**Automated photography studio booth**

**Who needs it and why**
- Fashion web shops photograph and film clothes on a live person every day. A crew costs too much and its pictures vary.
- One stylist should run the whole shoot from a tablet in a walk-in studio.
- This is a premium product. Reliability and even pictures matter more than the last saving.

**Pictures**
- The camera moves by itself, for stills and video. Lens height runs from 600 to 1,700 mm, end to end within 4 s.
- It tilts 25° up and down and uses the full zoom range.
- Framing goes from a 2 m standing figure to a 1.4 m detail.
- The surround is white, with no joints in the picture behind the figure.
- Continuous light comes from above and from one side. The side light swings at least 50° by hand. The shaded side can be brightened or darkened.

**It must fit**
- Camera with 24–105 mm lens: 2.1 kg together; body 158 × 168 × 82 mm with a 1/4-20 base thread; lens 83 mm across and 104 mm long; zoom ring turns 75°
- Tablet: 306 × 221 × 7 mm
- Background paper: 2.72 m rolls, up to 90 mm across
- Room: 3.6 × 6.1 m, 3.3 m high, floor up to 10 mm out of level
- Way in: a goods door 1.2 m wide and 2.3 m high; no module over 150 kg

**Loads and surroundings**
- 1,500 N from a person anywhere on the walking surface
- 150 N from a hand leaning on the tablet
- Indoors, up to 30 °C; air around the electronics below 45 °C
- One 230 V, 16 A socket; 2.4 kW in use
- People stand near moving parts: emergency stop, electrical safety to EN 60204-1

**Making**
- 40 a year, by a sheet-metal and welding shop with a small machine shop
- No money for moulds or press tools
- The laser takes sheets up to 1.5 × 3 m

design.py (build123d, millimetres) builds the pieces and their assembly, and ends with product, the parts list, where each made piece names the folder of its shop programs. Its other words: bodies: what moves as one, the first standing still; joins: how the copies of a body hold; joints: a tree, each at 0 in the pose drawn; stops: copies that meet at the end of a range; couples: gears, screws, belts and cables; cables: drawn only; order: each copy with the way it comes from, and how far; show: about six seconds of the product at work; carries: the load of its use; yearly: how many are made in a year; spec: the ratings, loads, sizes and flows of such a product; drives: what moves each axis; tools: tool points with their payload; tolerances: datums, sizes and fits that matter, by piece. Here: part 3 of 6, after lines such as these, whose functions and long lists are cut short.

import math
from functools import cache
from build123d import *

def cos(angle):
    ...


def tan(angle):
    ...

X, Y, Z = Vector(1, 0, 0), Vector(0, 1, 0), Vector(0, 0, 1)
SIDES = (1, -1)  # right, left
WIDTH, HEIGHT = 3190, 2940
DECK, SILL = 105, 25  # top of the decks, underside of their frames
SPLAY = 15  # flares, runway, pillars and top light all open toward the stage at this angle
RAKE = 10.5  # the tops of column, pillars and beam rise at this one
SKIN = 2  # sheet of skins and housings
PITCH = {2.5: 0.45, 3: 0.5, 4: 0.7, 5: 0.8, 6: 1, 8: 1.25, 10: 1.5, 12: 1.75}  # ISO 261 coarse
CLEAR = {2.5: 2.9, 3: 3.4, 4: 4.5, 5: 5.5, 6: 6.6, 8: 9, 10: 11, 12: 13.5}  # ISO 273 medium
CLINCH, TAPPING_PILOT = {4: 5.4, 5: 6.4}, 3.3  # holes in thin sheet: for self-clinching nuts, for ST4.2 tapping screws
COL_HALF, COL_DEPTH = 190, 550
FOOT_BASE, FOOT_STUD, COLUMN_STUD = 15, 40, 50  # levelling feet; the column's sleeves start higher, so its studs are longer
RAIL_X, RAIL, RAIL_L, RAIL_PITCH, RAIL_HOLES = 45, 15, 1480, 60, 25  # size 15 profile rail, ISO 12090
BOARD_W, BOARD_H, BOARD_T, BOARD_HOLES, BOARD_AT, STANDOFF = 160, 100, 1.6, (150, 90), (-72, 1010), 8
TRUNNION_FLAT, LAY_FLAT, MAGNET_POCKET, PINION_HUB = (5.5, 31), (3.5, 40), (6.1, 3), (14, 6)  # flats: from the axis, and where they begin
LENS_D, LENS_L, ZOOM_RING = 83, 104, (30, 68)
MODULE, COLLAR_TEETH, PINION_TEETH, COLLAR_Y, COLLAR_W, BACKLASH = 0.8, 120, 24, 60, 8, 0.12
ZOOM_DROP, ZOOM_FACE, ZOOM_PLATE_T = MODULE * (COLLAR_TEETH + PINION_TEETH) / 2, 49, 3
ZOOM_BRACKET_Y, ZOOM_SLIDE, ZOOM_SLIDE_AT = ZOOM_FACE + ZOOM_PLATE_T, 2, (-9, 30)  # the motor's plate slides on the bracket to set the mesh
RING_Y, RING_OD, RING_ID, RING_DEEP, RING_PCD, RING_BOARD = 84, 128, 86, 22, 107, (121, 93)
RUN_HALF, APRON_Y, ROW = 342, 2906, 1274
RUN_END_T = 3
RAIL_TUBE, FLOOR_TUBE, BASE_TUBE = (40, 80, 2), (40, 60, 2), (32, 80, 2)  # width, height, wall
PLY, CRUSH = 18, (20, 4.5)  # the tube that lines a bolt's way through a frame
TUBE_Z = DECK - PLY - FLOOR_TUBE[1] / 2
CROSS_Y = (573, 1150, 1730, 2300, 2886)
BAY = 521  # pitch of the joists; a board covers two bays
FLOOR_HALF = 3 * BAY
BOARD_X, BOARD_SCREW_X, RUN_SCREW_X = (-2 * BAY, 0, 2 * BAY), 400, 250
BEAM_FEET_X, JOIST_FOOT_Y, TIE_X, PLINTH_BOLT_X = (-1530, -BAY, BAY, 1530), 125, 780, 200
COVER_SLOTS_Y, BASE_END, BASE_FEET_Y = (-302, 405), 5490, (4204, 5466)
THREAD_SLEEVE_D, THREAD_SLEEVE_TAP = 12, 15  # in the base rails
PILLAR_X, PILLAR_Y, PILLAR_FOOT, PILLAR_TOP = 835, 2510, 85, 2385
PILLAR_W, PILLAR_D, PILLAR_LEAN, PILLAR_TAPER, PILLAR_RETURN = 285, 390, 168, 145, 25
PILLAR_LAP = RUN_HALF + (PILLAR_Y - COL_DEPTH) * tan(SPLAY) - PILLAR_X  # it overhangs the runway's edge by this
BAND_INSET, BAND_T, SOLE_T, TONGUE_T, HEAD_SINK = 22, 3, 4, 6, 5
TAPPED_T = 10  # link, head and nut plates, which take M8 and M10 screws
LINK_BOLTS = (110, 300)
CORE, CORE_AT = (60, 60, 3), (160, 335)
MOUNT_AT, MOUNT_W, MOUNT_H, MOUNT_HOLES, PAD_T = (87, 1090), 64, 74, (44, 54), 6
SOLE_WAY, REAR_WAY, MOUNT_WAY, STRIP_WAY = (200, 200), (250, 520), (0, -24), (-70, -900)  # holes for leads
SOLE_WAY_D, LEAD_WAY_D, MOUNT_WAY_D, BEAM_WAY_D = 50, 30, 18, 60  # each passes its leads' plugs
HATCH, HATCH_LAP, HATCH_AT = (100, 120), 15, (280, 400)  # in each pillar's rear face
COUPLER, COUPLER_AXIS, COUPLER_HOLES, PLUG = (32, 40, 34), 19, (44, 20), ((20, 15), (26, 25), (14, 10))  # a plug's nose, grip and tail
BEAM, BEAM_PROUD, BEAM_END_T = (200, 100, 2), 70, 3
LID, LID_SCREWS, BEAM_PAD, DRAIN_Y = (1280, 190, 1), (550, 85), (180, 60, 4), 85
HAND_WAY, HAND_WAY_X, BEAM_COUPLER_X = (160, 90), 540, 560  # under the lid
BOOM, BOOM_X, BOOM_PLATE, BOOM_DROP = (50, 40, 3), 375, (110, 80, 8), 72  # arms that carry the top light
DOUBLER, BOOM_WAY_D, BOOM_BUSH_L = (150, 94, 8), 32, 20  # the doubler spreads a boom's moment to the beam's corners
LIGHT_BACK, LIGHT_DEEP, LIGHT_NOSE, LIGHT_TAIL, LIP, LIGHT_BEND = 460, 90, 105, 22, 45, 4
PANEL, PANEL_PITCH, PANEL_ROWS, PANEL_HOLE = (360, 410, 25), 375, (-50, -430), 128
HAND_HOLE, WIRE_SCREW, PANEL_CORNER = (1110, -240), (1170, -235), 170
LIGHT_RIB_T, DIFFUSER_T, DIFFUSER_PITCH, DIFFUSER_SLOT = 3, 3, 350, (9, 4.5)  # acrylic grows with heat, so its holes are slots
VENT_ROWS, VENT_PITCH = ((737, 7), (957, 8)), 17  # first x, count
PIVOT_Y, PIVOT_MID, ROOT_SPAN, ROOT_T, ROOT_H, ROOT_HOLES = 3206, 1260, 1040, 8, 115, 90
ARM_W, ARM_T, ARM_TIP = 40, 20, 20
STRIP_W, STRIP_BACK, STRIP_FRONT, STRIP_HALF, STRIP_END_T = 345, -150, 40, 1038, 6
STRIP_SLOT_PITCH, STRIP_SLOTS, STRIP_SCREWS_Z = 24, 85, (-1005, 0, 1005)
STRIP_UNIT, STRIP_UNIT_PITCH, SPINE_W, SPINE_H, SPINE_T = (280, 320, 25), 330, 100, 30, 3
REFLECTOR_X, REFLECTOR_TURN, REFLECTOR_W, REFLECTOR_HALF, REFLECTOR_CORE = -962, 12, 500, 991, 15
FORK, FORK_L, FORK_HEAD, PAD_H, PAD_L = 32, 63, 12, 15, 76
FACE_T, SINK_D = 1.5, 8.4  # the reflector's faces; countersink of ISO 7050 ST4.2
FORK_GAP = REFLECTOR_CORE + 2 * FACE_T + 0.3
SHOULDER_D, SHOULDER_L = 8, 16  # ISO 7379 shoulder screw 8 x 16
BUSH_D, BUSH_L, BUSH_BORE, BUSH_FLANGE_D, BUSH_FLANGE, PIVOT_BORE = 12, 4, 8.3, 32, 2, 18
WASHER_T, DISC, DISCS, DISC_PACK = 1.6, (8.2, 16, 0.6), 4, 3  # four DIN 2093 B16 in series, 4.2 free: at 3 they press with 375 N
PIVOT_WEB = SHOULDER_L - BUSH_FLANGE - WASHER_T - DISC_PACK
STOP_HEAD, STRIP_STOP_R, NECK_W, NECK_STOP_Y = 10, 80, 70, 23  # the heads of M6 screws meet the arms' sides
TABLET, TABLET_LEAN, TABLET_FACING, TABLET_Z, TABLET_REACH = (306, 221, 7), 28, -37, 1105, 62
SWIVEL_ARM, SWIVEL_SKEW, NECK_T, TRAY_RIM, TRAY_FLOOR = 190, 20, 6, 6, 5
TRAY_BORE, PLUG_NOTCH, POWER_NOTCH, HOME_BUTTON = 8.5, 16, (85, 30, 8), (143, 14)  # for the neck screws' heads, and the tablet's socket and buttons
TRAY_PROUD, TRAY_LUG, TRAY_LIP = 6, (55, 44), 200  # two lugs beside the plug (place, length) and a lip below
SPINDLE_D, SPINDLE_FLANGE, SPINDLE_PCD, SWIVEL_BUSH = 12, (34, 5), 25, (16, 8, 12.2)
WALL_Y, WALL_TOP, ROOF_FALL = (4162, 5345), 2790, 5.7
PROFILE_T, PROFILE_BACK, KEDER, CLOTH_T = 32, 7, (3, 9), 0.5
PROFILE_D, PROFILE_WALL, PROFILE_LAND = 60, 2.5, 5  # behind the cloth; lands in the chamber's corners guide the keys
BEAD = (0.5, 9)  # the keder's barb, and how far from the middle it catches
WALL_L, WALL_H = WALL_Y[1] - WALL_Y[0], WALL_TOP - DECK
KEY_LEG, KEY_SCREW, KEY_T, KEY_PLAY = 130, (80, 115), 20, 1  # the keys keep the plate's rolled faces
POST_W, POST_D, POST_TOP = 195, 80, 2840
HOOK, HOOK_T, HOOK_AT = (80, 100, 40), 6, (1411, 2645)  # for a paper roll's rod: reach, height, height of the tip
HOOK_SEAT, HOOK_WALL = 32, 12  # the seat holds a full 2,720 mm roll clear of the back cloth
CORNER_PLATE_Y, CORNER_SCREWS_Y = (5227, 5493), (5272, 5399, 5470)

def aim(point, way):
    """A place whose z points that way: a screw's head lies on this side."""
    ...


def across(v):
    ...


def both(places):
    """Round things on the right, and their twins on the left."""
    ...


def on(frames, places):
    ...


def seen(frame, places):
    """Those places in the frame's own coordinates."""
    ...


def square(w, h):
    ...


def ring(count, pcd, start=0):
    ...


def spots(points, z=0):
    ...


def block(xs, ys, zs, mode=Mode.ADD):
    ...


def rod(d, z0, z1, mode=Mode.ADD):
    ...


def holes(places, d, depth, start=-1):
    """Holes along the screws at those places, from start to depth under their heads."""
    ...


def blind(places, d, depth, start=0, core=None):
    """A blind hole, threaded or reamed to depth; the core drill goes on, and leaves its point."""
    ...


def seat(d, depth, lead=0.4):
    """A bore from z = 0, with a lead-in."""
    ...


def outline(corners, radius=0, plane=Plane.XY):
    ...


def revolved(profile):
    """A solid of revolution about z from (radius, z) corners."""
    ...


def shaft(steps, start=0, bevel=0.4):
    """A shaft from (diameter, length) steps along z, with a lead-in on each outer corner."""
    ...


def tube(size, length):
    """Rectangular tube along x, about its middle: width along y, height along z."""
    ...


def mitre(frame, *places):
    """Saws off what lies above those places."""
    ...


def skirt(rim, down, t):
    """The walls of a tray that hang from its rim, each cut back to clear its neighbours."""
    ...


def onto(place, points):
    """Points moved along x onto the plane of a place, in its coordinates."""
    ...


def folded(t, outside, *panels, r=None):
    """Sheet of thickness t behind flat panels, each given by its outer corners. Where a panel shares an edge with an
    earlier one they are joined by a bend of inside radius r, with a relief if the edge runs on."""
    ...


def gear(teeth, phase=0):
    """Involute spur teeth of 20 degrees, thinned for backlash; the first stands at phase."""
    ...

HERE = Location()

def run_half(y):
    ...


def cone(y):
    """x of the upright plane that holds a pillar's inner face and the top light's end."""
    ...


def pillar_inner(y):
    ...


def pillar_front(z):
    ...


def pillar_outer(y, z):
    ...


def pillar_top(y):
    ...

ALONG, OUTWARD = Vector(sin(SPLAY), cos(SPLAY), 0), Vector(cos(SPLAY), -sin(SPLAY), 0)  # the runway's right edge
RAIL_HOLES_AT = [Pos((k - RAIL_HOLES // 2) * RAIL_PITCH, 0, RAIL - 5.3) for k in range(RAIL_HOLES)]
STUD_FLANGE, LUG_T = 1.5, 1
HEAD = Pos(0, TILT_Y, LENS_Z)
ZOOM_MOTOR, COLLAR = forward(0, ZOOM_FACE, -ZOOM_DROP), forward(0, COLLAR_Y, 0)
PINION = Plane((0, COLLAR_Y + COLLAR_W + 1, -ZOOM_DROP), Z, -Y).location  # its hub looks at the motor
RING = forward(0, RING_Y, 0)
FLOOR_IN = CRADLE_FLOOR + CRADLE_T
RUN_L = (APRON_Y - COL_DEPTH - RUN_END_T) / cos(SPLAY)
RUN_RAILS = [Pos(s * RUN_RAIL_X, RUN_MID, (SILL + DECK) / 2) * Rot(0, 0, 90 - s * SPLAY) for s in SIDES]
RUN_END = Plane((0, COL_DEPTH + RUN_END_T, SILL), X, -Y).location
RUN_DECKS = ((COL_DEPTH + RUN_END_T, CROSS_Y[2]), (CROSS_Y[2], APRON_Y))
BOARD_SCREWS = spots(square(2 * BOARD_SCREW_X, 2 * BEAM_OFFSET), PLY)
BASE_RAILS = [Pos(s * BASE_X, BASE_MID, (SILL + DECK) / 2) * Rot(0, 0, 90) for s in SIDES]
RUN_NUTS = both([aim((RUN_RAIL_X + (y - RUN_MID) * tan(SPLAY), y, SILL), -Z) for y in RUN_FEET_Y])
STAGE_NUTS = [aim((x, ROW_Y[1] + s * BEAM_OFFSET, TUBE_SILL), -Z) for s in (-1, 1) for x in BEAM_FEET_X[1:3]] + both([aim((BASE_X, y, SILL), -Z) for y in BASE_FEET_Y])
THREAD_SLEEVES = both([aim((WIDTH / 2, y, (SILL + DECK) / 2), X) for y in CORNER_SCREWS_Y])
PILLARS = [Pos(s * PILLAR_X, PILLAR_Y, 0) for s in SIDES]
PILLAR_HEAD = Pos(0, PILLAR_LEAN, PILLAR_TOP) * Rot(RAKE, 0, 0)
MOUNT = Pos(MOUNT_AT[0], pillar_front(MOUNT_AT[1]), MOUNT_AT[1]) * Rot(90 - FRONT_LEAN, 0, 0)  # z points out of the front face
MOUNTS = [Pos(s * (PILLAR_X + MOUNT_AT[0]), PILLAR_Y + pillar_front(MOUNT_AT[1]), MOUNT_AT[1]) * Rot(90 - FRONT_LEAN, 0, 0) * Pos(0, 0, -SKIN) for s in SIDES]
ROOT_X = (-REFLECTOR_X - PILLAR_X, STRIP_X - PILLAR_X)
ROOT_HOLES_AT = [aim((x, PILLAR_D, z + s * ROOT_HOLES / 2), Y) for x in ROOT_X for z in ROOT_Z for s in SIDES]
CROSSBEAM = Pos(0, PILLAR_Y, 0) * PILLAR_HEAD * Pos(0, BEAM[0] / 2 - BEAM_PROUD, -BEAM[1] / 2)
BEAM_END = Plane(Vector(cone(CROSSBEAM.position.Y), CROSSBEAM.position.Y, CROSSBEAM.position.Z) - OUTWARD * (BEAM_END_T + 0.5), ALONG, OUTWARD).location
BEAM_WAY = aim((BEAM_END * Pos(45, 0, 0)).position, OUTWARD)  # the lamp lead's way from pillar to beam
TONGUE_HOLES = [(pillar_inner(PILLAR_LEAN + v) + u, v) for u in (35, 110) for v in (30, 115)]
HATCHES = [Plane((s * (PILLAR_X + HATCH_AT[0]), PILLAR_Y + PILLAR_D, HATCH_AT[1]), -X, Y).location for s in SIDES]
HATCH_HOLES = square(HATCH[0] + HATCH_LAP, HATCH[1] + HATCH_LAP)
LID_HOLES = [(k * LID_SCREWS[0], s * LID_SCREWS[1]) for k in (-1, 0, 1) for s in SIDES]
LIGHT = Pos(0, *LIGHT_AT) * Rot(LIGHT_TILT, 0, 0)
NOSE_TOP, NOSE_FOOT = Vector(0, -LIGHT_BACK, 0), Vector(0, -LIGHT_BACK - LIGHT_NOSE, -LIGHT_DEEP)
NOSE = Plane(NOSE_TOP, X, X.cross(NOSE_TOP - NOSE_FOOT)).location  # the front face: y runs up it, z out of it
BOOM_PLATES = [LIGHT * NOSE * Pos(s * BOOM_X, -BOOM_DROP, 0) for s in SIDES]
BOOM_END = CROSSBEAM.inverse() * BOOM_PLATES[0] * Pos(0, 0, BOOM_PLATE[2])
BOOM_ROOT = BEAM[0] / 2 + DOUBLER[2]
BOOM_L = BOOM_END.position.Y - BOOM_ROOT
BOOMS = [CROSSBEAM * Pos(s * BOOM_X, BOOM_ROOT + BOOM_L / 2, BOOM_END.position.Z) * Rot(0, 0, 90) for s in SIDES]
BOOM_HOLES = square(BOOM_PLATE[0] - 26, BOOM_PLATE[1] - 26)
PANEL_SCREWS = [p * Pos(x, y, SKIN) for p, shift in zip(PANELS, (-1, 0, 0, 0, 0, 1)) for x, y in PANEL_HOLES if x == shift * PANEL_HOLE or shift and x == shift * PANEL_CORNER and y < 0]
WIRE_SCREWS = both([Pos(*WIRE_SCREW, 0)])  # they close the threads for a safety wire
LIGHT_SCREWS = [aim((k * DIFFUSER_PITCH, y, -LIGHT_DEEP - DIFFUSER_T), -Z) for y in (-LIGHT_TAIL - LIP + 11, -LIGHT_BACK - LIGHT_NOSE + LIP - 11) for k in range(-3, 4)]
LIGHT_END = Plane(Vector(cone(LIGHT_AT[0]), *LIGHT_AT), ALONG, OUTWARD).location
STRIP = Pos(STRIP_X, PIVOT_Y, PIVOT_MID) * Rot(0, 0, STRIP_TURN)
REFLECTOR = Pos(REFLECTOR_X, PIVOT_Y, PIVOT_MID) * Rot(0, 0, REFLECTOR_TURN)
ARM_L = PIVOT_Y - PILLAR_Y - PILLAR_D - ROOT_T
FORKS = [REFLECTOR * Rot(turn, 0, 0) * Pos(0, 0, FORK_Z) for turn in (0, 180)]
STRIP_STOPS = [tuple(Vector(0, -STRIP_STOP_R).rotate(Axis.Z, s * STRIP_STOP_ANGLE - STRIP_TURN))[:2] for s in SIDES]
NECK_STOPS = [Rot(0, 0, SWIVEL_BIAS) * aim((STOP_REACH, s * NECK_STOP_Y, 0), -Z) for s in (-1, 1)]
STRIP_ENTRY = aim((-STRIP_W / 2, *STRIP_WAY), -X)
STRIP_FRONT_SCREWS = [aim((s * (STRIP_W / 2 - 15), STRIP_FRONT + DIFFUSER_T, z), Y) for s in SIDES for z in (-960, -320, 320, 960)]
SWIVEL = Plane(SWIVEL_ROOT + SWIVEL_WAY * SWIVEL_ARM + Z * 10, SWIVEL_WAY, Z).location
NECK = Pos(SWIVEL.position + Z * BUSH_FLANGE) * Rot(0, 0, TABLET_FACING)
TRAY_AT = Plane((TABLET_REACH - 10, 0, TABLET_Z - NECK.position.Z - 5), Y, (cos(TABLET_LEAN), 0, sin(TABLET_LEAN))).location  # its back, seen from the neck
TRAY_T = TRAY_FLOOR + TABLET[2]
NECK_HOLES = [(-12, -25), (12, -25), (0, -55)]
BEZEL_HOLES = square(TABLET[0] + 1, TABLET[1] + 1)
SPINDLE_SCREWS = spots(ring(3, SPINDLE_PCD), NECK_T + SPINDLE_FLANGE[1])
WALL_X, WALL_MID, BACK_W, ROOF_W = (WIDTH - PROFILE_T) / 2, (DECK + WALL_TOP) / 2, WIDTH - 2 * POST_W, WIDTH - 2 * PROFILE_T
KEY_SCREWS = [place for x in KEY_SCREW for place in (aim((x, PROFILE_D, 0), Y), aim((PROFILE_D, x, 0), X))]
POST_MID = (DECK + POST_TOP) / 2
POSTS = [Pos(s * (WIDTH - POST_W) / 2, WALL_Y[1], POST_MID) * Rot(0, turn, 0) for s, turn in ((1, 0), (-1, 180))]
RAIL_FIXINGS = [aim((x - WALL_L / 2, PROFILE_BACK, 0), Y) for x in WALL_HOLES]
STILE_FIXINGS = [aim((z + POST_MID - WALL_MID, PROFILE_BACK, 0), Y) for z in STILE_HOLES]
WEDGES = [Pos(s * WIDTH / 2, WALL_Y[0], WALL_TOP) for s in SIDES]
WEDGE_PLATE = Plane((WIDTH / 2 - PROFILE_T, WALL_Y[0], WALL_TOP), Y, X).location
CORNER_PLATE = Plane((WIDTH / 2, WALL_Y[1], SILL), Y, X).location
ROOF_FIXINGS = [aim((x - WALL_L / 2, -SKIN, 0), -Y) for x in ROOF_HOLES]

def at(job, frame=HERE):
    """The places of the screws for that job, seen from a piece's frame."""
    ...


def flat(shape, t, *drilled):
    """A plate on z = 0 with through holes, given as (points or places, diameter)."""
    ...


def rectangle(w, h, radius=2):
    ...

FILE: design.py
@cache
def make_zoom_plate():
    half, wing, tip = 16, ZOOM_SLIDE_AT[0] + 7, ZOOM_SLIDE_AT[1] + 8
    corners = [(-half, tip), (wing, tip), (wing, half), (half, half)]
    return flat(outline(corners + [(x, -y) for x, y in corners[::-1]], 2), ZOOM_PLATE_T,
                ([(0, 0)], 22.4), ([(ZOOM_DROP, 0)], LENS_D + 3), (square(23, 23), CLEAR[2.5]), (at("Zoom plate screw", HEAD * ZOOM_MOTOR), 3))


@cache
def make_zoom_pinion():
    with BuildPart() as pinion:
        extrude(gear(PINION_TEETH), amount=COLLAR_W + 2, dir=Z)
        rod(PINION_HUB[0], COLLAR_W + 2, COLLAR_W + 2 + PINION_HUB[1])
        rod(5, 0, COLLAR_W + 2 + PINION_HUB[1], Mode.SUBTRACT)
        holes(at("Pinion screw", HEAD * PINION), 3, 7)
    return pinion.part


@cache
def make_zoom_collar():
    with BuildPart() as collar:
        extrude(gear(COLLAR_TEETH, 180 / COLLAR_TEETH), amount=COLLAR_W, dir=Z)
        block((40, 61), (-7, 7), (0, COLLAR_W))  # lugs of the clamp
        with Locations(Rot(0, 0, 214)):
            block((40, 61), (-4, 4), (0, COLLAR_W))  # flag for the home switch
        rod(LENS_D, 0, COLLAR_W, Mode.SUBTRACT)
        block((0, 62), (-1, 1), (0, COLLAR_W), Mode.SUBTRACT)
        holes(at("Collar screw", HEAD * COLLAR), CLEAR[3], 15)
    return collar.part


RING_PLUG = Rot(0, 0, 300) * Pos(RING_PCD / 2, 0, 0)


@cache
def make_ring_carrier():
    inner, outer, ledge = RING_ID / 2, RING_OD / 2, RING_DEEP - 2
    with BuildPart() as carrier:
        rod(RING_OD, 0, RING_DEEP)
        block((FLOOR_IN, -inner), (-26, 26), (0, 14))
        rod(RING_ID, 0, RING_DEEP, Mode.SUBTRACT)
        add(revolved([(inner + 2.5, 3), (outer - 2.5, 3), (outer - 2.5, ledge), (outer - 1.3, ledge), (outer - 1.3, RING_DEEP),
                      (inner + 1.3, RING_DEEP), (inner + 1.3, ledge), (inner + 2.5, ledge)]), mode=Mode.SUBTRACT)
        with Locations(*spots(ring(3, RING_PCD))):
            rod(6, 0, 6)
            rod(1.7, 0, 6, Mode.SUBTRACT)
        with Locations(RING_PLUG):
            block((-5, 5), (-7, 7), (0, 3), Mode.SUBTRACT)
        holes(at("Carrier screw", HEAD * RING), 2.3, 15)
    return carrier.part


@cache
def make_ring_board():
    return flat(Face(Wire.make_circle(RING_BOARD[0] / 2)), BOARD_T, ([(0, 0)], RING_BOARD[1]), (ring(3, RING_PCD), 2.4))


@cache
def make_ring_diffuser():
    return flat(Face(Wire.make_circle(RING_OD / 2 - 1.5)), 2, ([(0, 0)], RING_ID + 3))


# ================================================================ floor
@cache
def make_right_runway_rail():
    frame = RUN_RAILS[0]
    with BuildPart() as rail:
        tube(RAIL_TUBE, RUN_L + 40)
        mitre(frame, aim((0, APRON_Y, 0), Y), aim((0, COL_DEPTH + RUN_END_T, 0), -Y))
        holes(seen(frame, RUN_NUTS[:3]), CLEAR[12], 4)
        holes(at("Pillar bolt", frame)[:2], CRUSH[0] + 0.25, RAIL_TUBE[0] + 1)
    return rail.part


@cache
def make_left_runway_rail():
    return mirror(make_right_runway_rail(), Plane.XZ)


CROSS = [Pos(0, y, TUBE_Z) for y in CROSS_Y]


@cache
def make_cross_tube(k):
    half = run_half(CROSS_Y[k]) - RAIL_TUBE[0] / cos(SPLAY)
    with BuildPart() as cross:
        tube(FLOOR_TUBE, 2 * half + 40)
        mitre(CROSS[k], *both([aim((half, CROSS_Y[k], 0), OUTWARD)]))
        holes(at("Deck screw", CROSS[k])[:8], TAPPING_PILOT, 22)
        holes(at("Plinth bolt", CROSS[k]) + at("Floor bolt", CROSS[k]), CRUSH[0] + 0.25, FLOOR_TUBE[0] + 1)
    return cross.part


@cache
def make_crush_sleeve():
    return make_annulus(CRUSH[0] - 2 * CRUSH[1], CRUSH[0], FLOOR_TUBE[0])


@cache
def make_runway_end():
    return flat(Pos(0, (DECK - SILL) / 2) * rectangle(2 * RUN_HALF, DECK - SILL), RUN_END_T, (at("Plinth bolt", RUN_END), CLEAR[10]))


def deck(shape, screws):
    with BuildPart() as board:
        extrude(shape, amount=PLY, dir=Z)
        with Locations(*screws):
            CounterSinkHole(CLEAR[4] / 2, SINK_D / 2, PLY, 90)
    return board.part


RUN_DECK_AT = [Pos(0, y, DECK - PLY) for y, _ in RUN_DECKS]


@cache
def make_runway_deck(k):
    (y0, y1), half = RUN_DECKS[k], lambda y: run_half(y) - RAIL_TUBE[0] / cos(SPLAY) - 0.5
    return deck(outline([(half(y0), 0.3), (half(y1), y1 - y0 - 0.3), (-half(y1), y1 - y0 - 0.3), (-half(y0), 0.3)]), at("Deck screw", RUN_DECK_AT[k])[4 * k:4 * k + 4])


@cache
def make_stage_board():
    return deck(rectangle(2 * BAY - 0.6, ROW - 0.6, 0), BOARD_SCREWS)


@cache
def make_floor_beam():
    w, h, _ = FLOOR_TUBE
    with BuildPart() as beam:
        tube(FLOOR_TUBE, 2 * FLOOR_HALF)
        holes([aim((x, 0, -h / 2), -Z) for x in BEAM_FEET_X], CLEAR[12], 4)
        holes([aim((s * TIE_X, w / 2, 0), Y) for s in SIDES], CRUSH[0] + 0.25, w + 1)
        holes([Pos(x + s * BOARD_SCREW_X, 0, h / 2) for x in BOARD_X for s in SIDES], TAPPING_PILOT, 4)
    return beam.part


@cache
def make_joist():
    w, h, _ = FLOOR_TUBE
    with BuildPart() as joist:
        tube(FLOOR_TUBE, ROW - 2 * w)
        holes([aim((JOIST_FOOT_Y, 0, -h / 2), -Z)], CLEAR[12], 4)
        holes([aim((y, w / 2, 0), Y) for y in COVER_SLOTS_Y], TAPPING_PILOT, w + 1)
    return joist.part


@cache
def make_edge_cover():
    with BuildPart() as cover:
        with BuildSketch():
            with Locations((0, (DECK - SILL) / 2)):
                RectangleRounded(ROW - 1, DECK - SILL, 2)
            with Locations(*[(y, TUBE_Z - SILL) for y in COVER_SLOTS_Y]):
                SlotOverall(36, 5, rotation=90, mode=Mode.SUBTRACT)
        extrude(amount=3)
    return cover.part


BASE_L = BASE_END - APRON_Y - ROW - 2 * SKIN
BASE_CAPS = on(BASE_RAILS, [Plane((s * BASE_L / 2, 0, 0), Y, s * X).location for s in SIDES])


@cache
def make_base_rail():
    frame = BASE_RAILS[0]
    with BuildPart() as rail:
        tube(BASE_TUBE, BASE_L)
        holes(seen(frame, STAGE_NUTS[4:6]), CLEAR[12], 5)
        holes(at("Wall screw", frame)[:3], TAPPING_PILOT, 12)
        holes(seen(frame, THREAD_SLEEVES[:3]), THREAD_SLEEVE_D + 0.25, BASE_TUBE[0] + 1)
    return rail.part


@cache
def make_thread_sleeve():
    with BuildPart() as sleeve:
        add(shaft([(THREAD_SLEEVE_D, BASE_TUBE[0])], -BASE_TUBE[0]))
        rod(6 - PITCH[6], 0, -BASE_TUBE[0], Mode.SUBTRACT)
        rod(6, 0, -THREAD_SLEEVE_TAP, Mode.SUBTRACT)
    return sleeve.part


@cache
def make_base_cap():
    return flat(rectangle(*BASE_TUBE[:2], 3), SKIN)


# ================================================================ arch
OVER = DECK + 1  # the pillars' inner faces start just above the runway
DROP = (HEAD_SINK + TONGUE_T + 0.5) / cos(RAKE)  # and end under the beam's tongues


def inner_point(y, z):
    return pillar_inner(y), y, z


def outer_point(y, z, inset=0):
    return pillar_outer(y, z) - inset, y, z


def lap_point(y, z):
    return pillar_inner(y) + PILLAR_LAP + 1, y, z


@cache
def make_right_front_skin():
    low, high = pillar_front(OVER), PILLAR_TOP - DROP
    foot, head = outer_point(0, PILLAR_FOOT), outer_point(PILLAR_LEAN, PILLAR_TOP)
    seam = pillar_front(high) + PILLAR_RETURN
    with BuildPart() as skin:
        folded(SKIN, -Y, [lap_point(0, PILLAR_FOOT), foot, head, inner_point(PILLAR_LEAN, PILLAR_TOP), inner_point(low, OVER), lap_point(low, OVER)],
               [foot, outer_point(PILLAR_D, PILLAR_FOOT), outer_point(PILLAR_D, pillar_top(PILLAR_D)), head],
               [inner_point(low, OVER), inner_point(pillar_front(high), high), inner_point(seam, high), inner_point(low + PILLAR_RETURN, OVER)])
        extrude(MOUNT * rectangle(MOUNT_W + 3, MOUNT_H + 3, 7), amount=4, both=True, mode=Mode.SUBTRACT)
    return skin.part


@cache
def make_right_rear_skin():
    y, top, seam = PILLAR_D, pillar_top(PILLAR_D), lambda z: pillar_front(z) + PILLAR_RETURN + 0.3
    with BuildPart() as skin:
        folded(SKIN, Y, [lap_point(y, PILLAR_FOOT), outer_point(y, PILLAR_FOOT, 2.7), outer_point(y, top, 2.7), inner_point(y, top), inner_point(y, OVER), lap_point(y, OVER)],
               [inner_point(y, OVER), inner_point(y, top - DROP), inner_point(seam(PILLAR_TOP - DROP), PILLAR_TOP - DROP), inner_point(seam(OVER), OVER)])
        holes(ROOT_HOLES_AT, CLEAR[8], 3)
        holes([aim((REAR_WAY[0], y, REAR_WAY[1]), Y)], LEAD_WAY_D, 3)
        holes(seen(PILLARS[0], [BEAM_WAY * Pos(0, 0, 8)]), BEAM_WAY_D, 8)
        extrude(seen(PILLARS[0], HATCHES)[0] * rectangle(*HATCH, 10), amount=-SKIN, mode=Mode.SUBTRACT)
        holes(at("Hatch screw", PILLARS[0]), CLINCH[4], 5)
    return skin.part


@cache
def make_left_front_skin():
    return mirror(make_right_front_skin(), Plane.YZ)


@cache
def make_left_rear_skin():
    return mirror(make_right_rear_skin(), Plane.YZ)


@cache
def make_hatch():
    """It carries the lamps' two couplers, or the tablet's charger."""
    return flat(rectangle(*(side + 2 * HATCH_LAP for side in HATCH), 6), SKIN, (HATCH_HOLES + square(*COUPLER_HOLES), CLEAR[4]))


@cache
def make_sole():
    z = PILLAR_FOOT + SOLE_T
    front, rear = pillar_front(z) + SKIN + 0.1, PILLAR_D - SKIN
    corners = [lap_point(front, z), outer_point(front, z, 2.2), outer_point(rear, z, 2.2), lap_point(rear, z)]
    return flat(outline([c[:2] for c in corners], 4), SOLE_T, ([SOLE_WAY], SOLE_WAY_D))


@cache
def make_band():
    link, rear, high = PILLAR_LAP + (TAPPED_T + 0.1) / cos(SPLAY), PILLAR_D - 4, PILLAR_FOOT - SILL
    side = lambda y: pillar_outer(y, PILLAR_FOOT) - BAND_INSET
    plan = [(link + pillar_inner(BAND_INSET + BAND_T), BAND_INSET), (side(BAND_INSET), BAND_INSET), (side(rear), rear), (link + pillar_inner(rear), rear)]
    with BuildPart() as band:
        folded(BAND_T, -Y, *([(*a, 0), (*b, 0), (*b, high), (*a, high)] for a, b in zip(plan, plan[1:])))
    return band.part

@cache
def make_link_plate():
    start, end, high = BAND_INSET - 2, PILLAR_D / cos(SPLAY) - 2, PILLAR_FOOT - SILL
    return flat(outline([(start, 0), (end, 0), (end, high), (start, high)], 2), TAPPED_T, ([(s, high / 2) for s in LINK_BOLTS], 10))


CORE_PLACE = Plane((*CORE_AT, PILLAR_FOOT + SOLE_T), Z, X).location
TONGUE = PILLAR_HEAD * Pos(0, 0, -HEAD_SINK - TONGUE_T)
HEAD_PLATE = TONGUE * Pos(0, 0, -TAPPED_T)


@cache
def make_core():
    with BuildPart() as core:
        tube(CORE, 2 * PILLAR_TOP)
        mitre(CORE_PLACE, aim((0, 0, PILLAR_FOOT + SOLE_T), -Z), HEAD_PLATE)
    return core.part


def head_outline(frame, t, gap, inner_inset):
    """The outline of a raked plate that clears the pillar's skins with both its faces."""
    depths = (0, t)
    point = lambda v, d: (frame * Pos(0, v, d)).position
    solve = lambda miss: [miss(point(0, d)) / (miss(point(0, d)) - miss(point(1, d))) for d in depths]
    front = max(solve(lambda p: p.Y - pillar_front(p.Z) - SKIN - gap))
    rear = min(solve(lambda p: p.Y - PILLAR_D + SKIN + gap))
    inner = lambda v: (max(pillar_inner(point(v, d).Y) for d in depths) + inner_inset, v)
    outer = lambda v: (min(pillar_outer(point(v, d).Y, point(v, d).Z) for d in depths) - 2.1 - gap, v)
    return outline([inner(front), outer(front), outer(rear), inner(rear)], 4)


@cache
def make_head_plate():
    return flat(head_outline(HEAD_PLATE, TAPPED_T, 0.05, 2.1), TAPPED_T, (TONGUE_HOLES, 8))


@cache
def make_tongue():
    return flat(head_outline(TONGUE, TONGUE_T, 1, -0.5), TONGUE_T, (TONGUE_HOLES, CLEAR[8]))


@cache
def make_nut_plate():
    return flat(rectangle(ROOT_X[1] - ROOT_X[0] + 28, ROOT_H), TAPPED_T, (square(ROOT_X[1] - ROOT_X[0], ROOT_HOLES), 8))


@cache
def make_mount_plate():
    return flat(rectangle(MOUNT_W + 26, MOUNT_H + 26), 6, (square(*MOUNT_HOLES), 5), ([MOUNT_WAY], MOUNT_WAY_D))


@cache
def make_blanking_plate():
    return flat(rectangle(MOUNT_W, MOUNT_H, 6), SKIN)


def beam_panel(a, b, gap=0):
    """A wall of the crossbeam between two (y, z) corners of its section, from one splayed end plate to the other."""
    end = Plane(CROSSBEAM.inverse() * BEAM_END)
    a, b = (Vector((end.origin - Vector(0, *p)).dot(end.z_dir) / end.z_dir.X - gap, *p) for p in (a, b))
    return [a, b, across(b), across(a)]


@cache
def make_crossbeam():
    """A channel, which its welded top closes against the booms' twist."""
    y, z = BEAM[0] / 2, BEAM[1] / 2
    with BuildPart() as beam:
        folded(BEAM[2], -Z, beam_panel((-y, -z), (y, -z), 0.5), *(beam_panel((s * y, -z), (s * y, z), 0.5) for s in SIDES))
        holes([aim((s * BOOM_X, y, BOOM_END.position.Z), Y) for s in SIDES], BOOM_WAY_D, 4)
        holes(at("Drain screw", CROSSBEAM), TAPPING_PILOT, 4)
        holes(at("Coupler screw", CROSSBEAM)[4:], CLEAR[4], 3)
    return beam.part


@cache
def make_beam_top():
    y, z = BEAM[0] / 2 - BEAM[2], BEAM[1] / 2
    with BuildPart() as top:
        with BuildSketch():
            add(outline([(p.X, p.Y) for p in beam_panel((-y, z), (y, z))]))
            with GridLocations(2 * HAND_WAY_X, 0, 2, 1):  # a hand reaches boom, coupler and pillar through them
                RectangleRounded(*HAND_WAY, 20, mode=Mode.SUBTRACT)
        extrude(amount=BEAM[2])
        holes(spots(LID_HOLES, BEAM[2]), TAPPING_PILOT, BEAM[2] + 1)
    return top.part


@cache
def make_beam_lid():
    return flat(rectangle(*LID[:2], 4), LID[2], (LID_HOLES, CLEAR[4]))


@cache
def make_beam_pad():
    return flat(rectangle(*BEAM_PAD[:2], 4), BEAM_PAD[2])


@cache
def make_beam_end():
    corners = [(CROSSBEAM * Pos(0, i * BEAM[0] / 2, j * BEAM[1] / 2)).position for i, j in ((1, 1), (-1, 1), (-1, -1), (1, -1))]
    return flat(outline(onto(BEAM_END, corners), 3), BEAM_END_T, (seen(BEAM_END, [BEAM_WAY]), BEAM_WAY_D))


@cache
def make_doubler():
    return flat(rectangle(*DOUBLER[:2], 4), DOUBLER[2], ([(0, BOOM_END.position.Z)], BOOM_WAY_D))


@cache
def make_boom():
    with BuildPart() as boom:
        tube(BOOM, BOOM_L + 40)
        mitre(BOOMS[0], CROSSBEAM * aim((0, BOOM_ROOT, 0), -Y), BOOM_PLATES[0] * aim((0, 0, BOOM_PLATE[2]), -Z))
    return boom.part


@cache
def make_boom_plate():
    return flat(rectangle(*BOOM_PLATE[:2], 4), BOOM_PLATE[2], (BOOM_HOLES, CLEAR[8]), ([(0, 0)], BOOM_WAY_D))


# ================================================================ top light
LIGHT_SECTION = [Vector(0, -LIGHT_TAIL, -LIGHT_DEEP), Vector(), NOSE_TOP, NOSE_FOOT]


def light_half(p):
    return cone((LIGHT * Pos(p)).position.Y) - 0.5


@cache
def make_light_housing():
    tail, top, nose, foot = LIGHT_SECTION
    panel = lambda a, b: [a + X * light_half(a), b + X * light_half(b), b - X * light_half(b), a - X * light_half(a)]
    with BuildPart() as housing:
        folded(SKIN, Z, panel(top, nose), panel(nose, foot), panel(tail, top), panel(foot, foot + Y * LIP), panel(tail - Y * LIP, tail), r=LIGHT_BEND)
        holes(PANEL_SCREWS, CLEAR[4], 3)
        holes(LIGHT_SCREWS, CLINCH[4], 6)
        holes(WIRE_SCREWS, CLINCH[5], 3)
        holes(at("Boom screw", LIGHT), CLEAR[8], 11)
        holes(seen(LIGHT, BOOM_PLATES), BOOM_WAY_D, 3)
        with BuildSketch():
            with Locations(*[(s * HAND_HOLE[0], HAND_HOLE[1]) for s in SIDES]):
                SlotOverall(44, 24, rotation=90)
        extrude(amount=-SKIN, mode=Mode.SUBTRACT)
        with BuildSketch(Plane(NOSE)):  # vents
            last = VENT_ROWS[1][0] + VENT_ROWS[1][1] * VENT_PITCH
            for s in SIDES:
                with Locations(*[(s * (x + k * VENT_PITCH), -35) for x, count in VENT_ROWS for k in range(count)], (s * (last + 30), -100)):
                    SlotOverall(20, 9, rotation=90)
                with Locations(*[(s * (last + x), -52) for x in (5, 26)]):
                    SlotOverall(54, 11, rotation=90)
        extrude(amount=-SKIN, mode=Mode.SUBTRACT)
    return housing.part


@cache
def make_light_end():
    return flat(outline(onto(LIGHT_END, [(LIGHT * Pos(p)).position for p in LIGHT_SECTION]), LIGHT_BEND + SKIN), SKIN)


@cache
def make_light_nut_plate():
    return flat(rectangle(*BOOM_PLATE[:2], 4), TAPPED_T, (BOOM_HOLES, 8), ([(0, 0)], BOOM_WAY_D))


@cache
def make_light_rib():
    """It carries the housing's back from a nut plate; the lamp lead passes its notch."""
    inside = lambda down: tuple((NOSE * Pos(0, -BOOM_DROP - down, -SKIN - TAPPED_T)).position)[1:]
    top, foot, tail = inside(-BOOM_PLATE[1] / 2), inside(BOOM_PLATE[1] / 2), PANEL_ROWS[0] + 5
    corners = [(tail, -SKIN), (10 - LIGHT_BACK, -SKIN), top, foot, (-LIGHT_BACK, foot[1]), (tail, -PANEL[2])]
    return flat(outline(corners, 1), LIGHT_RIB_T, ([inside(0)], BOOM_WAY_D - 2))


def diffuser(shape, screws, turn):
    with BuildPart() as sheet:
        extrude(shape, amount=DIFFUSER_T, dir=Z)
        with BuildSketch():
            with Locations(*[tuple(p.position)[:2] for p in screws]):
                SlotOverall(*DIFFUSER_SLOT, rotation=turn)
        extrude(amount=DIFFUSER_T, mode=Mode.SUBTRACT)
    return sheet.part


@cache
def make_light_diffuser():
    rear, front = LIGHT_SECTION[0] - Y * 5, NOSE_FOOT + Y * 17
    return diffuser(outline([(light_half(rear), rear.Y), (-light_half(rear), rear.Y), (-light_half(front), front.Y), (light_half(front), front.Y)], 3), LIGHT_SCREWS, 0)


# ================================================================ strip light, reflector and tablet
def upright(plan, half):
    """Panels that stand on the lines of a plan."""
    return [[(*a, -half), (*b, -half), (*b, half), (*a, half)] for a, b in zip(plan, plan[1:])]


@cache
def make_strip_housing():
    x = STRIP_W / 2
    right = [(x, STRIP_BACK), (x, STRIP_FRONT), (x - 25, STRIP_FRONT)]
    with BuildPart() as housing:
        folded(SKIN, -Y, *upright([(-x, STRIP_BACK), *right], STRIP_HALF), *upright([(-u, y) for u, y in right], STRIP_HALF))
        with Locations(*[(s * x, STRIP_BACK, (k - STRIP_SLOTS // 2) * STRIP_SLOT_PITCH) for s in SIDES for k in range(STRIP_SLOTS)]):
            Box(30, 90, 9, mode=Mode.SUBTRACT)  # vents round both back corners
        holes(at("Spine screw", STRIP), CLEAR[5], 3)
        holes(STRIP_FRONT_SCREWS, CLINCH[4], 6)
        holes([STRIP_ENTRY], LEAD_WAY_D, 3)
    return housing.part


@cache
def make_strip_end():
    shape = Pos(0, (STRIP_BACK + STRIP_FRONT) / 2) * rectangle(STRIP_W - 2 * SKIN, STRIP_FRONT - STRIP_BACK - 2 * SKIN, 3)
    return flat(shape, STRIP_END_T, ([(0, 0), *STRIP_STOPS], 6))


@cache
def make_spine():
    x, back, half = SPINE_W / 2, STRIP_BACK + SKIN, STRIP_SCREWS_Z[-1] + 15
    right = [(x, back), (x, back + SPINE_H - SPINE_T), (x + 30, back + SPINE_H - SPINE_T)]
    with BuildPart() as spine:
        folded(SPINE_T, -Y, *upright([(-x, back), *right], half), *upright([(-u, y) for u, y in right], half), r=4)
        holes(at("Spine screw", STRIP), CLINCH[5], 8)
        holes(at("Strip unit screw", STRIP), CLINCH[4], 9)
    return spine.part


STRIP_FACE = Plane((0, STRIP_FRONT, 0), -X, Y).location


@cache
def make_strip_diffuser():
    return diffuser(rectangle(STRIP_W - 8, 2 * STRIP_HALF, 3), seen(STRIP_FACE, STRIP_FRONT_SCREWS), 90)


def pivot(thickness):
    """The bush's seat, and the counterbore for washer, disc springs and screw."""
    seat(BUSH_D, -thickness)
    rod(PIVOT_BORE, -thickness, -PIVOT_WEB, Mode.SUBTRACT)


@cache
def make_lamp_arm():
    with BuildPart() as arm:
        block((-ARM_L, ARM_TIP), (-ARM_W / 2, ARM_W / 2), (-ARM_T, 0))
        pivot(ARM_T)
    return arm.part


@cache
def make_reflector_arm():
    with BuildPart() as arm:
        block((-ARM_L, ARM_TIP), (-ARM_W / 2, ARM_W / 2), (-PAD_H - ARM_W, -PAD_H))
        block((ARM_TIP - PAD_L, ARM_TIP), (-ARM_W / 2, ARM_W / 2), (-PAD_H, 0))
        pivot(PAD_H + ARM_W)
    return arm.part


@cache
def make_swivel_arm():
    with BuildPart() as arm:
        block((-SWIVEL_ARM - 20, ARM_TIP), (-ARM_W / 2, ARM_W / 2), (-ARM_T, 0))
        mitre(SWIVEL, MOUNTS[1] * aim((0, 0, PAD_T), -Z))
        seat(SWIVEL_BUSH[0], -ARM_T)
        with Locations((0, 0, -ARM_T)):
            seat(SWIVEL_BUSH[0], ARM_T / 2)
    return arm.part


@cache
def make_root_plate():
    return flat(rectangle(ARM_W, ROOT_H), ROOT_T, ([(0, s * ROOT_HOLES / 2) for s in SIDES], CLEAR[8]))


@cache
def make_swivel_pad():
    return flat(rectangle(MOUNT_W, MOUNT_H, 6), PAD_T, (square(*MOUNT_HOLES), CLEAR[5]), ([MOUNT_WAY], MOUNT_WAY_D))


@cache
def make_pivot_bush(d=BUSH_D, length=BUSH_L, bore=BUSH_BORE):
    """Its wide flange is the pivot's brake: with the thrust washer it holds about 1.3 N m."""
    with BuildPart() as bush:
        add(shaft([(d + 0.09, length), (BUSH_FLANGE_D, BUSH_FLANGE)], -length))
        rod(bore, -length, BUSH_FLANGE, Mode.SUBTRACT)
    return bush.part


def make_swivel_bush():
    return make_pivot_bush(*SWIVEL_BUSH)


SPINDLE = [(6, 8.4), (4.6, WASHER_T), (SHOULDER_D - 0.02, WASHER_T + DISC_PACK + 0.5), (SPINDLE_D - 0.02, ARM_T + 2 * BUSH_FLANGE + NECK_T - 0.5), SPINDLE_FLANGE]
SPINDLE_START = NECK_T - sum(length for _, length in SPINDLE[:-1])


@cache
def make_swivel_spindle():
    """M6 tail, relief, seat of the disc springs, journal and flange."""
    with BuildPart() as spindle:
        add(shaft(SPINDLE, SPINDLE_START))
        holes(SPINDLE_SCREWS, CLEAR[4], SPINDLE_FLANGE[1] + 1)
    return spindle.part


@cache
def make_fork():
    with BuildPart() as fork:
        block((-FORK / 2, FORK / 2), (-FORK / 2, FORK / 2), (-FORK_L, 0))
        block((-FORK_GAP / 2, FORK_GAP / 2), (-FORK / 2, FORK / 2), (-FORK_L, -FORK_HEAD), Mode.SUBTRACT)
        holes([HERE], 6, FORK_HEAD + 1)
        holes(at("Fork screw", FORKS[0])[:1], CLEAR[5], FORK / 2)
        holes(at("Fork screw", FORKS[0])[:1], 5, FORK + 1)
    return fork.part


LEAF = Plane((0, 0, 0), Y, X).location  # the reflector's board, seen from its white side


def leaf(t):
    with BuildPart() as board:
        with BuildSketch():
            RectangleRounded(REFLECTOR_W, 2 * REFLECTOR_HALF, 35)
            with Locations((-REFLECTOR_W / 2 + 50, 45 - REFLECTOR_HALF)):
                SlotOverall(34, 18, rotation=90, mode=Mode.SUBTRACT)
            with Locations(*[tuple(p.position)[:2] for p in at("Fork screw", REFLECTOR * LEAF)]):
                Circle(CLEAR[5] / 2, mode=Mode.SUBTRACT)
        extrude(amount=t)
    return board.part


@cache
def make_reflector_core():
    return leaf(REFLECTOR_CORE)


@cache
def make_reflector_face():
    return leaf(FACE_T)


@cache
def make_neck():
    back = Plane(TRAY_AT)
    knee = back.origin + back.y_dir * (NECK_T - back.origin.Z) / back.y_dir.Z
    panel = lambda a, b: [a + Y * NECK_W / 2, b + Y * NECK_W / 2, b - Y * NECK_W / 2, a - Y * NECK_W / 2]
    with BuildPart() as neck:
        folded(NECK_T, Z, panel(Vector(-18, 0, NECK_T), knee), panel(knee, knee - back.y_dir * 76), r=9)
        holes([Pos(0, 0, NECK_T)], SPINDLE_D, NECK_T + 1)
        holes(SPINDLE_SCREWS, 4, SPINDLE_FLANGE[1] + NECK_T + 1)
        holes(NECK_STOPS, 6, NECK_T + 1)
        holes(at("Neck screw", NECK), 4, 10)
    return neck.part


TRAY_SIZE = (TABLET[0] + 2 * TRAY_RIM, TABLET[1] + 2 * TRAY_RIM)


def holder_outline():
    """Tray and bezel: the lip below, the lugs on the right, and on the left a notch in which a finger reaches the power button."""
    x, y = TRAY_SIZE[0] / 2, TRAY_SIZE[1] / 2
    step = lambda middle, length, out: [(middle - length / 2, 0), (middle - length / 2 + abs(out), out), (middle + length / 2 - abs(out), out), (middle + length / 2, 0)]
    lip = [(u, -y - v) for u, v in step(0, TRAY_LIP, TRAY_PROUD)]
    lugs = [(x + v, u) for s in (-1, 1) for u, v in step(s * TRAY_LUG[0], TRAY_LUG[1], TRAY_PROUD)]
    notch = [(v - x, u) for u, v in step(*POWER_NOTCH)[::-1]]
    return outline([(-x, -y), *lip, (x, -y), *lugs, (x, y), (-x, y), *notch], 7)


def tablet_pocket():
    return rectangle(TABLET[0] + 0.8, TABLET[1] + 0.8, 15)


@cache
def make_tray():
    with BuildPart() as tray:
        extrude(holder_outline(), amount=TRAY_T)
        extrude(Pos(0, 0, TRAY_FLOOR) * tablet_pocket(), amount=TABLET[2], mode=Mode.SUBTRACT)
        block((0, TRAY_SIZE[0] / 2), (-PLUG_NOTCH / 2, PLUG_NOTCH / 2), (TRAY_FLOOR, TRAY_T), Mode.SUBTRACT)
        with BuildSketch():  # windows that let the tablet breathe
            with GridLocations(176, 100, 2, 2):
                RectangleRounded(100, 84, 12)
        extrude(amount=TRAY_FLOOR, mode=Mode.SUBTRACT)
        with Locations(*spots(NECK_HOLES, TRAY_FLOOR)):
            CounterBoreHole(CLEAR[4] / 2, TRAY_BORE / 2, TRAY_FLOOR / 2, TRAY_FLOOR)
        blind(spots(BEZEL_HOLES, TRAY_T), 3, 6)
    return tray.part


@cache
def make_bezel():
    with BuildPart() as bezel:
        with BuildSketch():
            add(holder_outline())
            RectangleRounded(266, 200, 2, mode=Mode.SUBTRACT)  # the 12.9 inch screen
            with Locations(*BEZEL_HOLES):
                Circle(CLEAR[3] / 2, mode=Mode.SUBTRACT)
            with Locations((HOME_BUTTON[0], 0)):
                Circle(HOME_BUTTON[1] / 2, mode=Mode.SUBTRACT)
        extrude(amount=1.5)
    return bezel.part


# ================================================================ stage
# Half of the frames' profile, as (depth from its back, distance from its middle): a lip and a groove for the cloth's edge on each face.
PROFILE_HALF = [(0, PROFILE_T / 2), (2, PROFILE_T / 2), (2, 6), (2 + KEDER[0] + BEAD[0], 6), (2 + KEDER[0] + BEAD[0], BEAD[1]), (2 + KEDER[0], BEAD[1]),
                (2 + KEDER[0], PROFILE_T / 2 - CLOTH_T), (PROFILE_D, PROFILE_T / 2 - CLOTH_T)]
PROFILE = PROFILE_HALF + [(v, -u) for v, u in PROFILE_HALF[::-1]]
ROOM_DEEP, ROOM_HALF, KEY_HALF = PROFILE_D - PROFILE_WALL, PROFILE_T / 2 - CLOTH_T - PROFILE_WALL, (KEY_T + KEY_PLAY) / 2
ROOM_SIDE = [(PROFILE_BACK, KEY_HALF), (PROFILE_BACK + PROFILE_LAND, KEY_HALF), (PROFILE_BACK + PROFILE_LAND, ROOM_HALF),
             (ROOM_DEEP - PROFILE_LAND, ROOM_HALF), (ROOM_DEEP - PROFILE_LAND, KEY_HALF), (ROOM_DEEP, KEY_HALF)]
PROFILE_ROOM = ROOM_SIDE + [(v, -u) for v, u in ROOM_SIDE[::-1]]


@cache
def make_profile(length, fixings=""):
    with BuildPart() as bar:
        extrude(outline(PROFILE, plane=Plane.YZ), amount=length / 2, both=True)
        extrude(outline(PROFILE_ROOM, plane=Plane.YZ), amount=length / 2, both=True, mode=Mode.SUBTRACT)
        mitre(HERE, *both([aim((length / 2, 0, 0), X + Y)]))
        holes([aim((s * (length / 2 - x), PROFILE_D, 0), Y) for s in SIDES for x in KEY_SCREW], CLEAR[5], 4)
        if fixings == "roof":
            holes(ROOF_FIXINGS, 5, SKIN + PROFILE_BACK + 1)
        elif fixings:
            screws = {"rail": RAIL_FIXINGS, "stile": STILE_FIXINGS}[fixings]
            holes(screws, CLEAR[4], PROFILE_BACK + 1)
            holes(screws, 9, 0, -PROFILE_D)  # the heads pass the inner wall
    return bar.part


def make_wall_rail():
    return make_profile(WALL_L, "rail")


def make_roof_rail():
    return make_profile(WALL_L, "roof")


def make_front_post():
    return make_profile(WALL_H)


def make_wall_stile():
    return make_profile(WALL_H, "stile")


def make_back_rail():
    return make_profile(BACK_W)


def make_roof_beam():
    return make_profile(ROOF_W)


def corner_key_blank():
    a, b, lead = PROFILE_BACK + 0.5, ROOM_DEEP, 3
    leg = [(KEY_LEG - lead, a), (KEY_LEG, a + lead), (KEY_LEG, b - lead), (KEY_LEG - lead, b)]
    return flat(outline([(a, a), *leg, (b, b), *((y, x) for x, y in leg[::-1])], plane=Plane.XY.offset(-KEY_T / 2)), KEY_T)


@cache
def make_corner_key():
    with BuildPart() as key:
        add(corner_key_blank())
        blind(KEY_SCREWS, 5, 12, PROFILE_WALL)
    return key.part


def cloth(w, h):
    return flat(rectangle(w, h, 0), CLOTH_T)


@cache
def make_side_cloth():
    return cloth(WALL_L - 4, WALL_H - 4)


@cache
def make_back_cloth():
    return cloth(BACK_W - 4, WALL_H - 4)


@cache
def make_roof_cloth():
    return cloth(WALL_L - 4, ROOF_W - 4)


@cache
def make_corner_post():
    x = POST_W / 2
    with BuildPart() as post:
        folded(SKIN, -Y, *upright([(-x, 0), (x, 0), (x, POST_D)], POST_TOP - POST_MID), *upright([(-x, 0), (-x, POST_D)], POST_TOP - POST_MID))
        holes(at("Wall screw", POSTS[0])[12:], TAPPING_PILOT, 12)
    return post.part


@cache
def make_roll_hook():
    reach, high, tip = HOOK
    bow = HOOK_SEAT / 2 + HOOK_WALL
    with BuildPart() as hook:
        with BuildSketch():
            Polygon((0, 0), (reach, 0), (reach, tip), (reach - HOOK_WALL - HOOK_SEAT, tip), (HOOK_WALL, high), (0, high), align=None)
            fillet(vertices().group_by(Axis.X)[-1].sort_by(Axis.Y)[0], bow)
            with Locations((reach - bow, tip)):
                SlotOverall(2 * (tip - HOOK_WALL), HOOK_SEAT, rotation=90, mode=Mode.SUBTRACT)
        extrude(amount=HOOK_T)
    return hook.part


@cache
def make_corner_plate():
    back, front, high = CORNER_PLATE_Y[1] - WALL_Y[1], CORNER_PLATE_Y[0] - WALL_Y[1], DECK - SILL
    corners = [(front, 0), (back, 0), (back, high), (POST_D - 5, high), (POST_D - 5, high + 25), (10, high + 25), (10, high), (front, high)]
    return flat(outline(corners, 2), 3, (at("Corner screw", CORNER_PLATE)[:3], CLEAR[6]))


WEDGE = [(0, 0), (WALL_L, 0), (WALL_L, HEIGHT - WALL_TOP - WALL_L * tan(ROOF_FALL)), (0, HEIGHT - WALL_TOP)]


@cache
def make_right_wedge():
    face = [(0, y, z) for y, z in WEDGE]
    front, bottom, _, top = skirt(face, X * (SKIN - PROFILE_T), SKIN)
    with BuildPart() as wedge:
        folded(SKIN, X, face, [p - Z * 4 * (p.Z > 50) for p in front], bottom, top)
        holes(at("Wall screw", WEDGES[0])[3:6], TAPPING_PILOT, 12)
        holes(at("Roof screw", WEDGES[0])[:3], 11, 0, -PROFILE_T)  # the heads pass the outer face
    return wedge.part


@cache
def make_left_wedge():
    return mirror(make_right_wedge(), Plane.YZ)


@cache
def make_wedge_plate():
    return flat(outline(WEDGE, 1), SKIN, (at("Roof screw", WEDGE_PLATE)[:3], CLEAR[5]))


# ================================================================ bought parts, to their catalogue sizes
HEADS = {  # diameter and height
    "ISO4762": {2.5: (4.5, 2.5), 3: (5.5, 3), 4: (7, 4), 5: (8.5, 5), 6: (10, 6), 8: (13, 8), 10: (16, 10)},
    "ISO7380": {3: (5.7, 1.65), 4: (7.6, 2.2), 5: (9.5, 2.75), 6: (10.5, 3.3), 8: (14, 4.4)},
    "TAPPING": {2.2: (4.2, 1.8), 2.9: (5.5, 2.4), 4.2: (8, 3.5)},
    "ISO4032": {2.5: (5, 2), 3: (5.5, 2.4), 4: (7, 3.2), 5: (8, 4.7), 6: (10, 5.2), 8: (13, 6.8), 10: (16, 8.4)},
}


def hexagon(across_flats, z0, z1, mode=Mode.ADD):
    extrude(outline(ring(6, across_flats / cos(30)), plane=Plane.XY.offset(z0)), amount=z1 - z0, mode=mode)


@cache
def make_fastener(name):
    kind, size = name.split()
    d, length = (*map(float, size.lstrip("M").split("x")), 0)[:2]
    wide, high = HEADS.get(kind, {}).get(d, (d, 0))
    r, w = d / 2, wide / 2
    with BuildPart() as part:
        if kind == "ISO4032":
            hexagon(wide, 0, high)
            rod(d, 0, high, Mode.SUBTRACT)
        else:
            head = {"ISO4762": [(r, 0), (w, 0), (w, high)], "ISO4026": [(r, 0)], "ISO7050": [(r, -r), (d, 0)]}
            tip = [(0.1 * d, -length), (r, 0.8 * d - length)] if kind in ("TAPPING", "ISO7050") else [(r - 0.1 * d, -length), (r, 0.1 * d - length)]
            add(revolved([(0, -length), *tip, *head.get(kind, [(r, 0), (w, 0), (w, 0.15 * high), (0.9 * w, 0.4 * high), (0.45 * w, high)]), (0, high)]))
            hexagon(0.8 * d if kind == "ISO4762" else 0.5 * d, high - 0.4 * d, high, Mode.SUBTRACT)
    return part.part


@cache
def make_annulus(bore, outside, width):
    with BuildPart() as part:
        rod(outside, 0, width)
        rod(bore, 0, width, Mode.SUBTRACT)
    return part.part


@cache
def make_clinch_nut(d):
    with BuildPart() as nut:
        rod({4: 7.9, 5: 8.7}[d], 0, 2)
        rod(CLINCH[d], -0.9, 0)
        rod(d, -0.9, 2, Mode.SUBTRACT)
    return nut.part


@cache
def make_disc_pack():
    """As fitted: the discs lie rim to rim and bore to bore."""
    (bore, outside, t), high = DISC, DISC_PACK / DISCS
    lower = [(bore / 2, t), (bore / 2, 0), (bore / 2 + 0.5, 0), (outside / 2, high - t)]
    two = revolved([*lower, *((r, 2 * high - z) for r, z in lower[::-1]), (outside / 2 - 0.5, high)])
    with BuildPart() as pack:
        with Locations(*[(0, 0, 2 * high * k) for k in range(DISCS // 2)]):
            add(two)
    return pack.part


@cache
def make_race(bore, outside, width):
    """One ring of a ball bearing."""
    with BuildPart() as race:
        add(make_annulus(bore, outside, width))
        chamfer(edges().filter_by(GeomType.CIRCLE), 0.3)
    return race.part


@cache
def make_pin(d, length):
    with BuildPart() as pin:
        add(shaft([(d, length)]))
    return pin.part


@cache
def make_stud():
    with BuildPart() as stud:
        rod(13, 0, STUD_FLANGE)
        add(shaft([(6, 12)]))
    return stud.part


@cache
def make_clip():
    with BuildPart() as clip:
        add(make_annulus(6, 12, 0.7))
        block((2, 7), (-2.6, 2.6), (0, 1), Mode.SUBTRACT)
    return clip.part


@cache
def make_levelling_foot(stud=FOOT_STUD):
    top = FOOT_BASE + stud
    with BuildPart() as foot:
        add(revolved([(0, 0), (25, 0), (25, 4), (9, 9), (6, 10), (6, top - 1), (5, top), (0, top)]))
        hexagon(14, 9, 14)
    return foot.part


@cache
def make_weld_nut(d, across_flats, high):
    with BuildPart() as nut:
        hexagon(across_flats, 0, high)
        rod(d, 0, high, Mode.SUBTRACT)
    return nut.part


@cache
def make_grommet(d, t, leads=None):
    """For a hole of d in a wall of t that lies under z = 0; leads: it is closed but for the leads at those x, which it grips."""
    r = d / 2
    with BuildPart() as grommet:
        add(revolved([(r - 3, 2), (r + 3, 2), (r + 3, 0), (r, 0), (r, -t), (r + 0.6, -t), (r, -t - 2), (r - 3, -t - 2)]))
        if leads is not None:
            rod(d - 2, 0, 2)
        if leads:
            holes(spots([(x, 0) for x in leads], 2), 10.2, 3)
    return grommet.part


def rail_section(more):
    half = [(7.5 + more, -1), (7.5 + more, 6), (5.5 + more, 8), (5.5 + more, 9.5), (7.5 + more, 11.5), (7.5 + more, RAIL + more)]
    return outline(half + [(-y, z) for y, z in half[::-1]], plane=Plane.YZ)


@cache
def make_rail():
    with BuildPart() as rail:
        extrude(rail_section(0), amount=RAIL_L / 2, both=True)
        split(bisect_by=Plane.XY)
        holes(RAIL_HOLES_AT, CLEAR[4], RAIL)
        holes(RAIL_HOLES_AT, 7.5, 0, -6)
    return rail.part
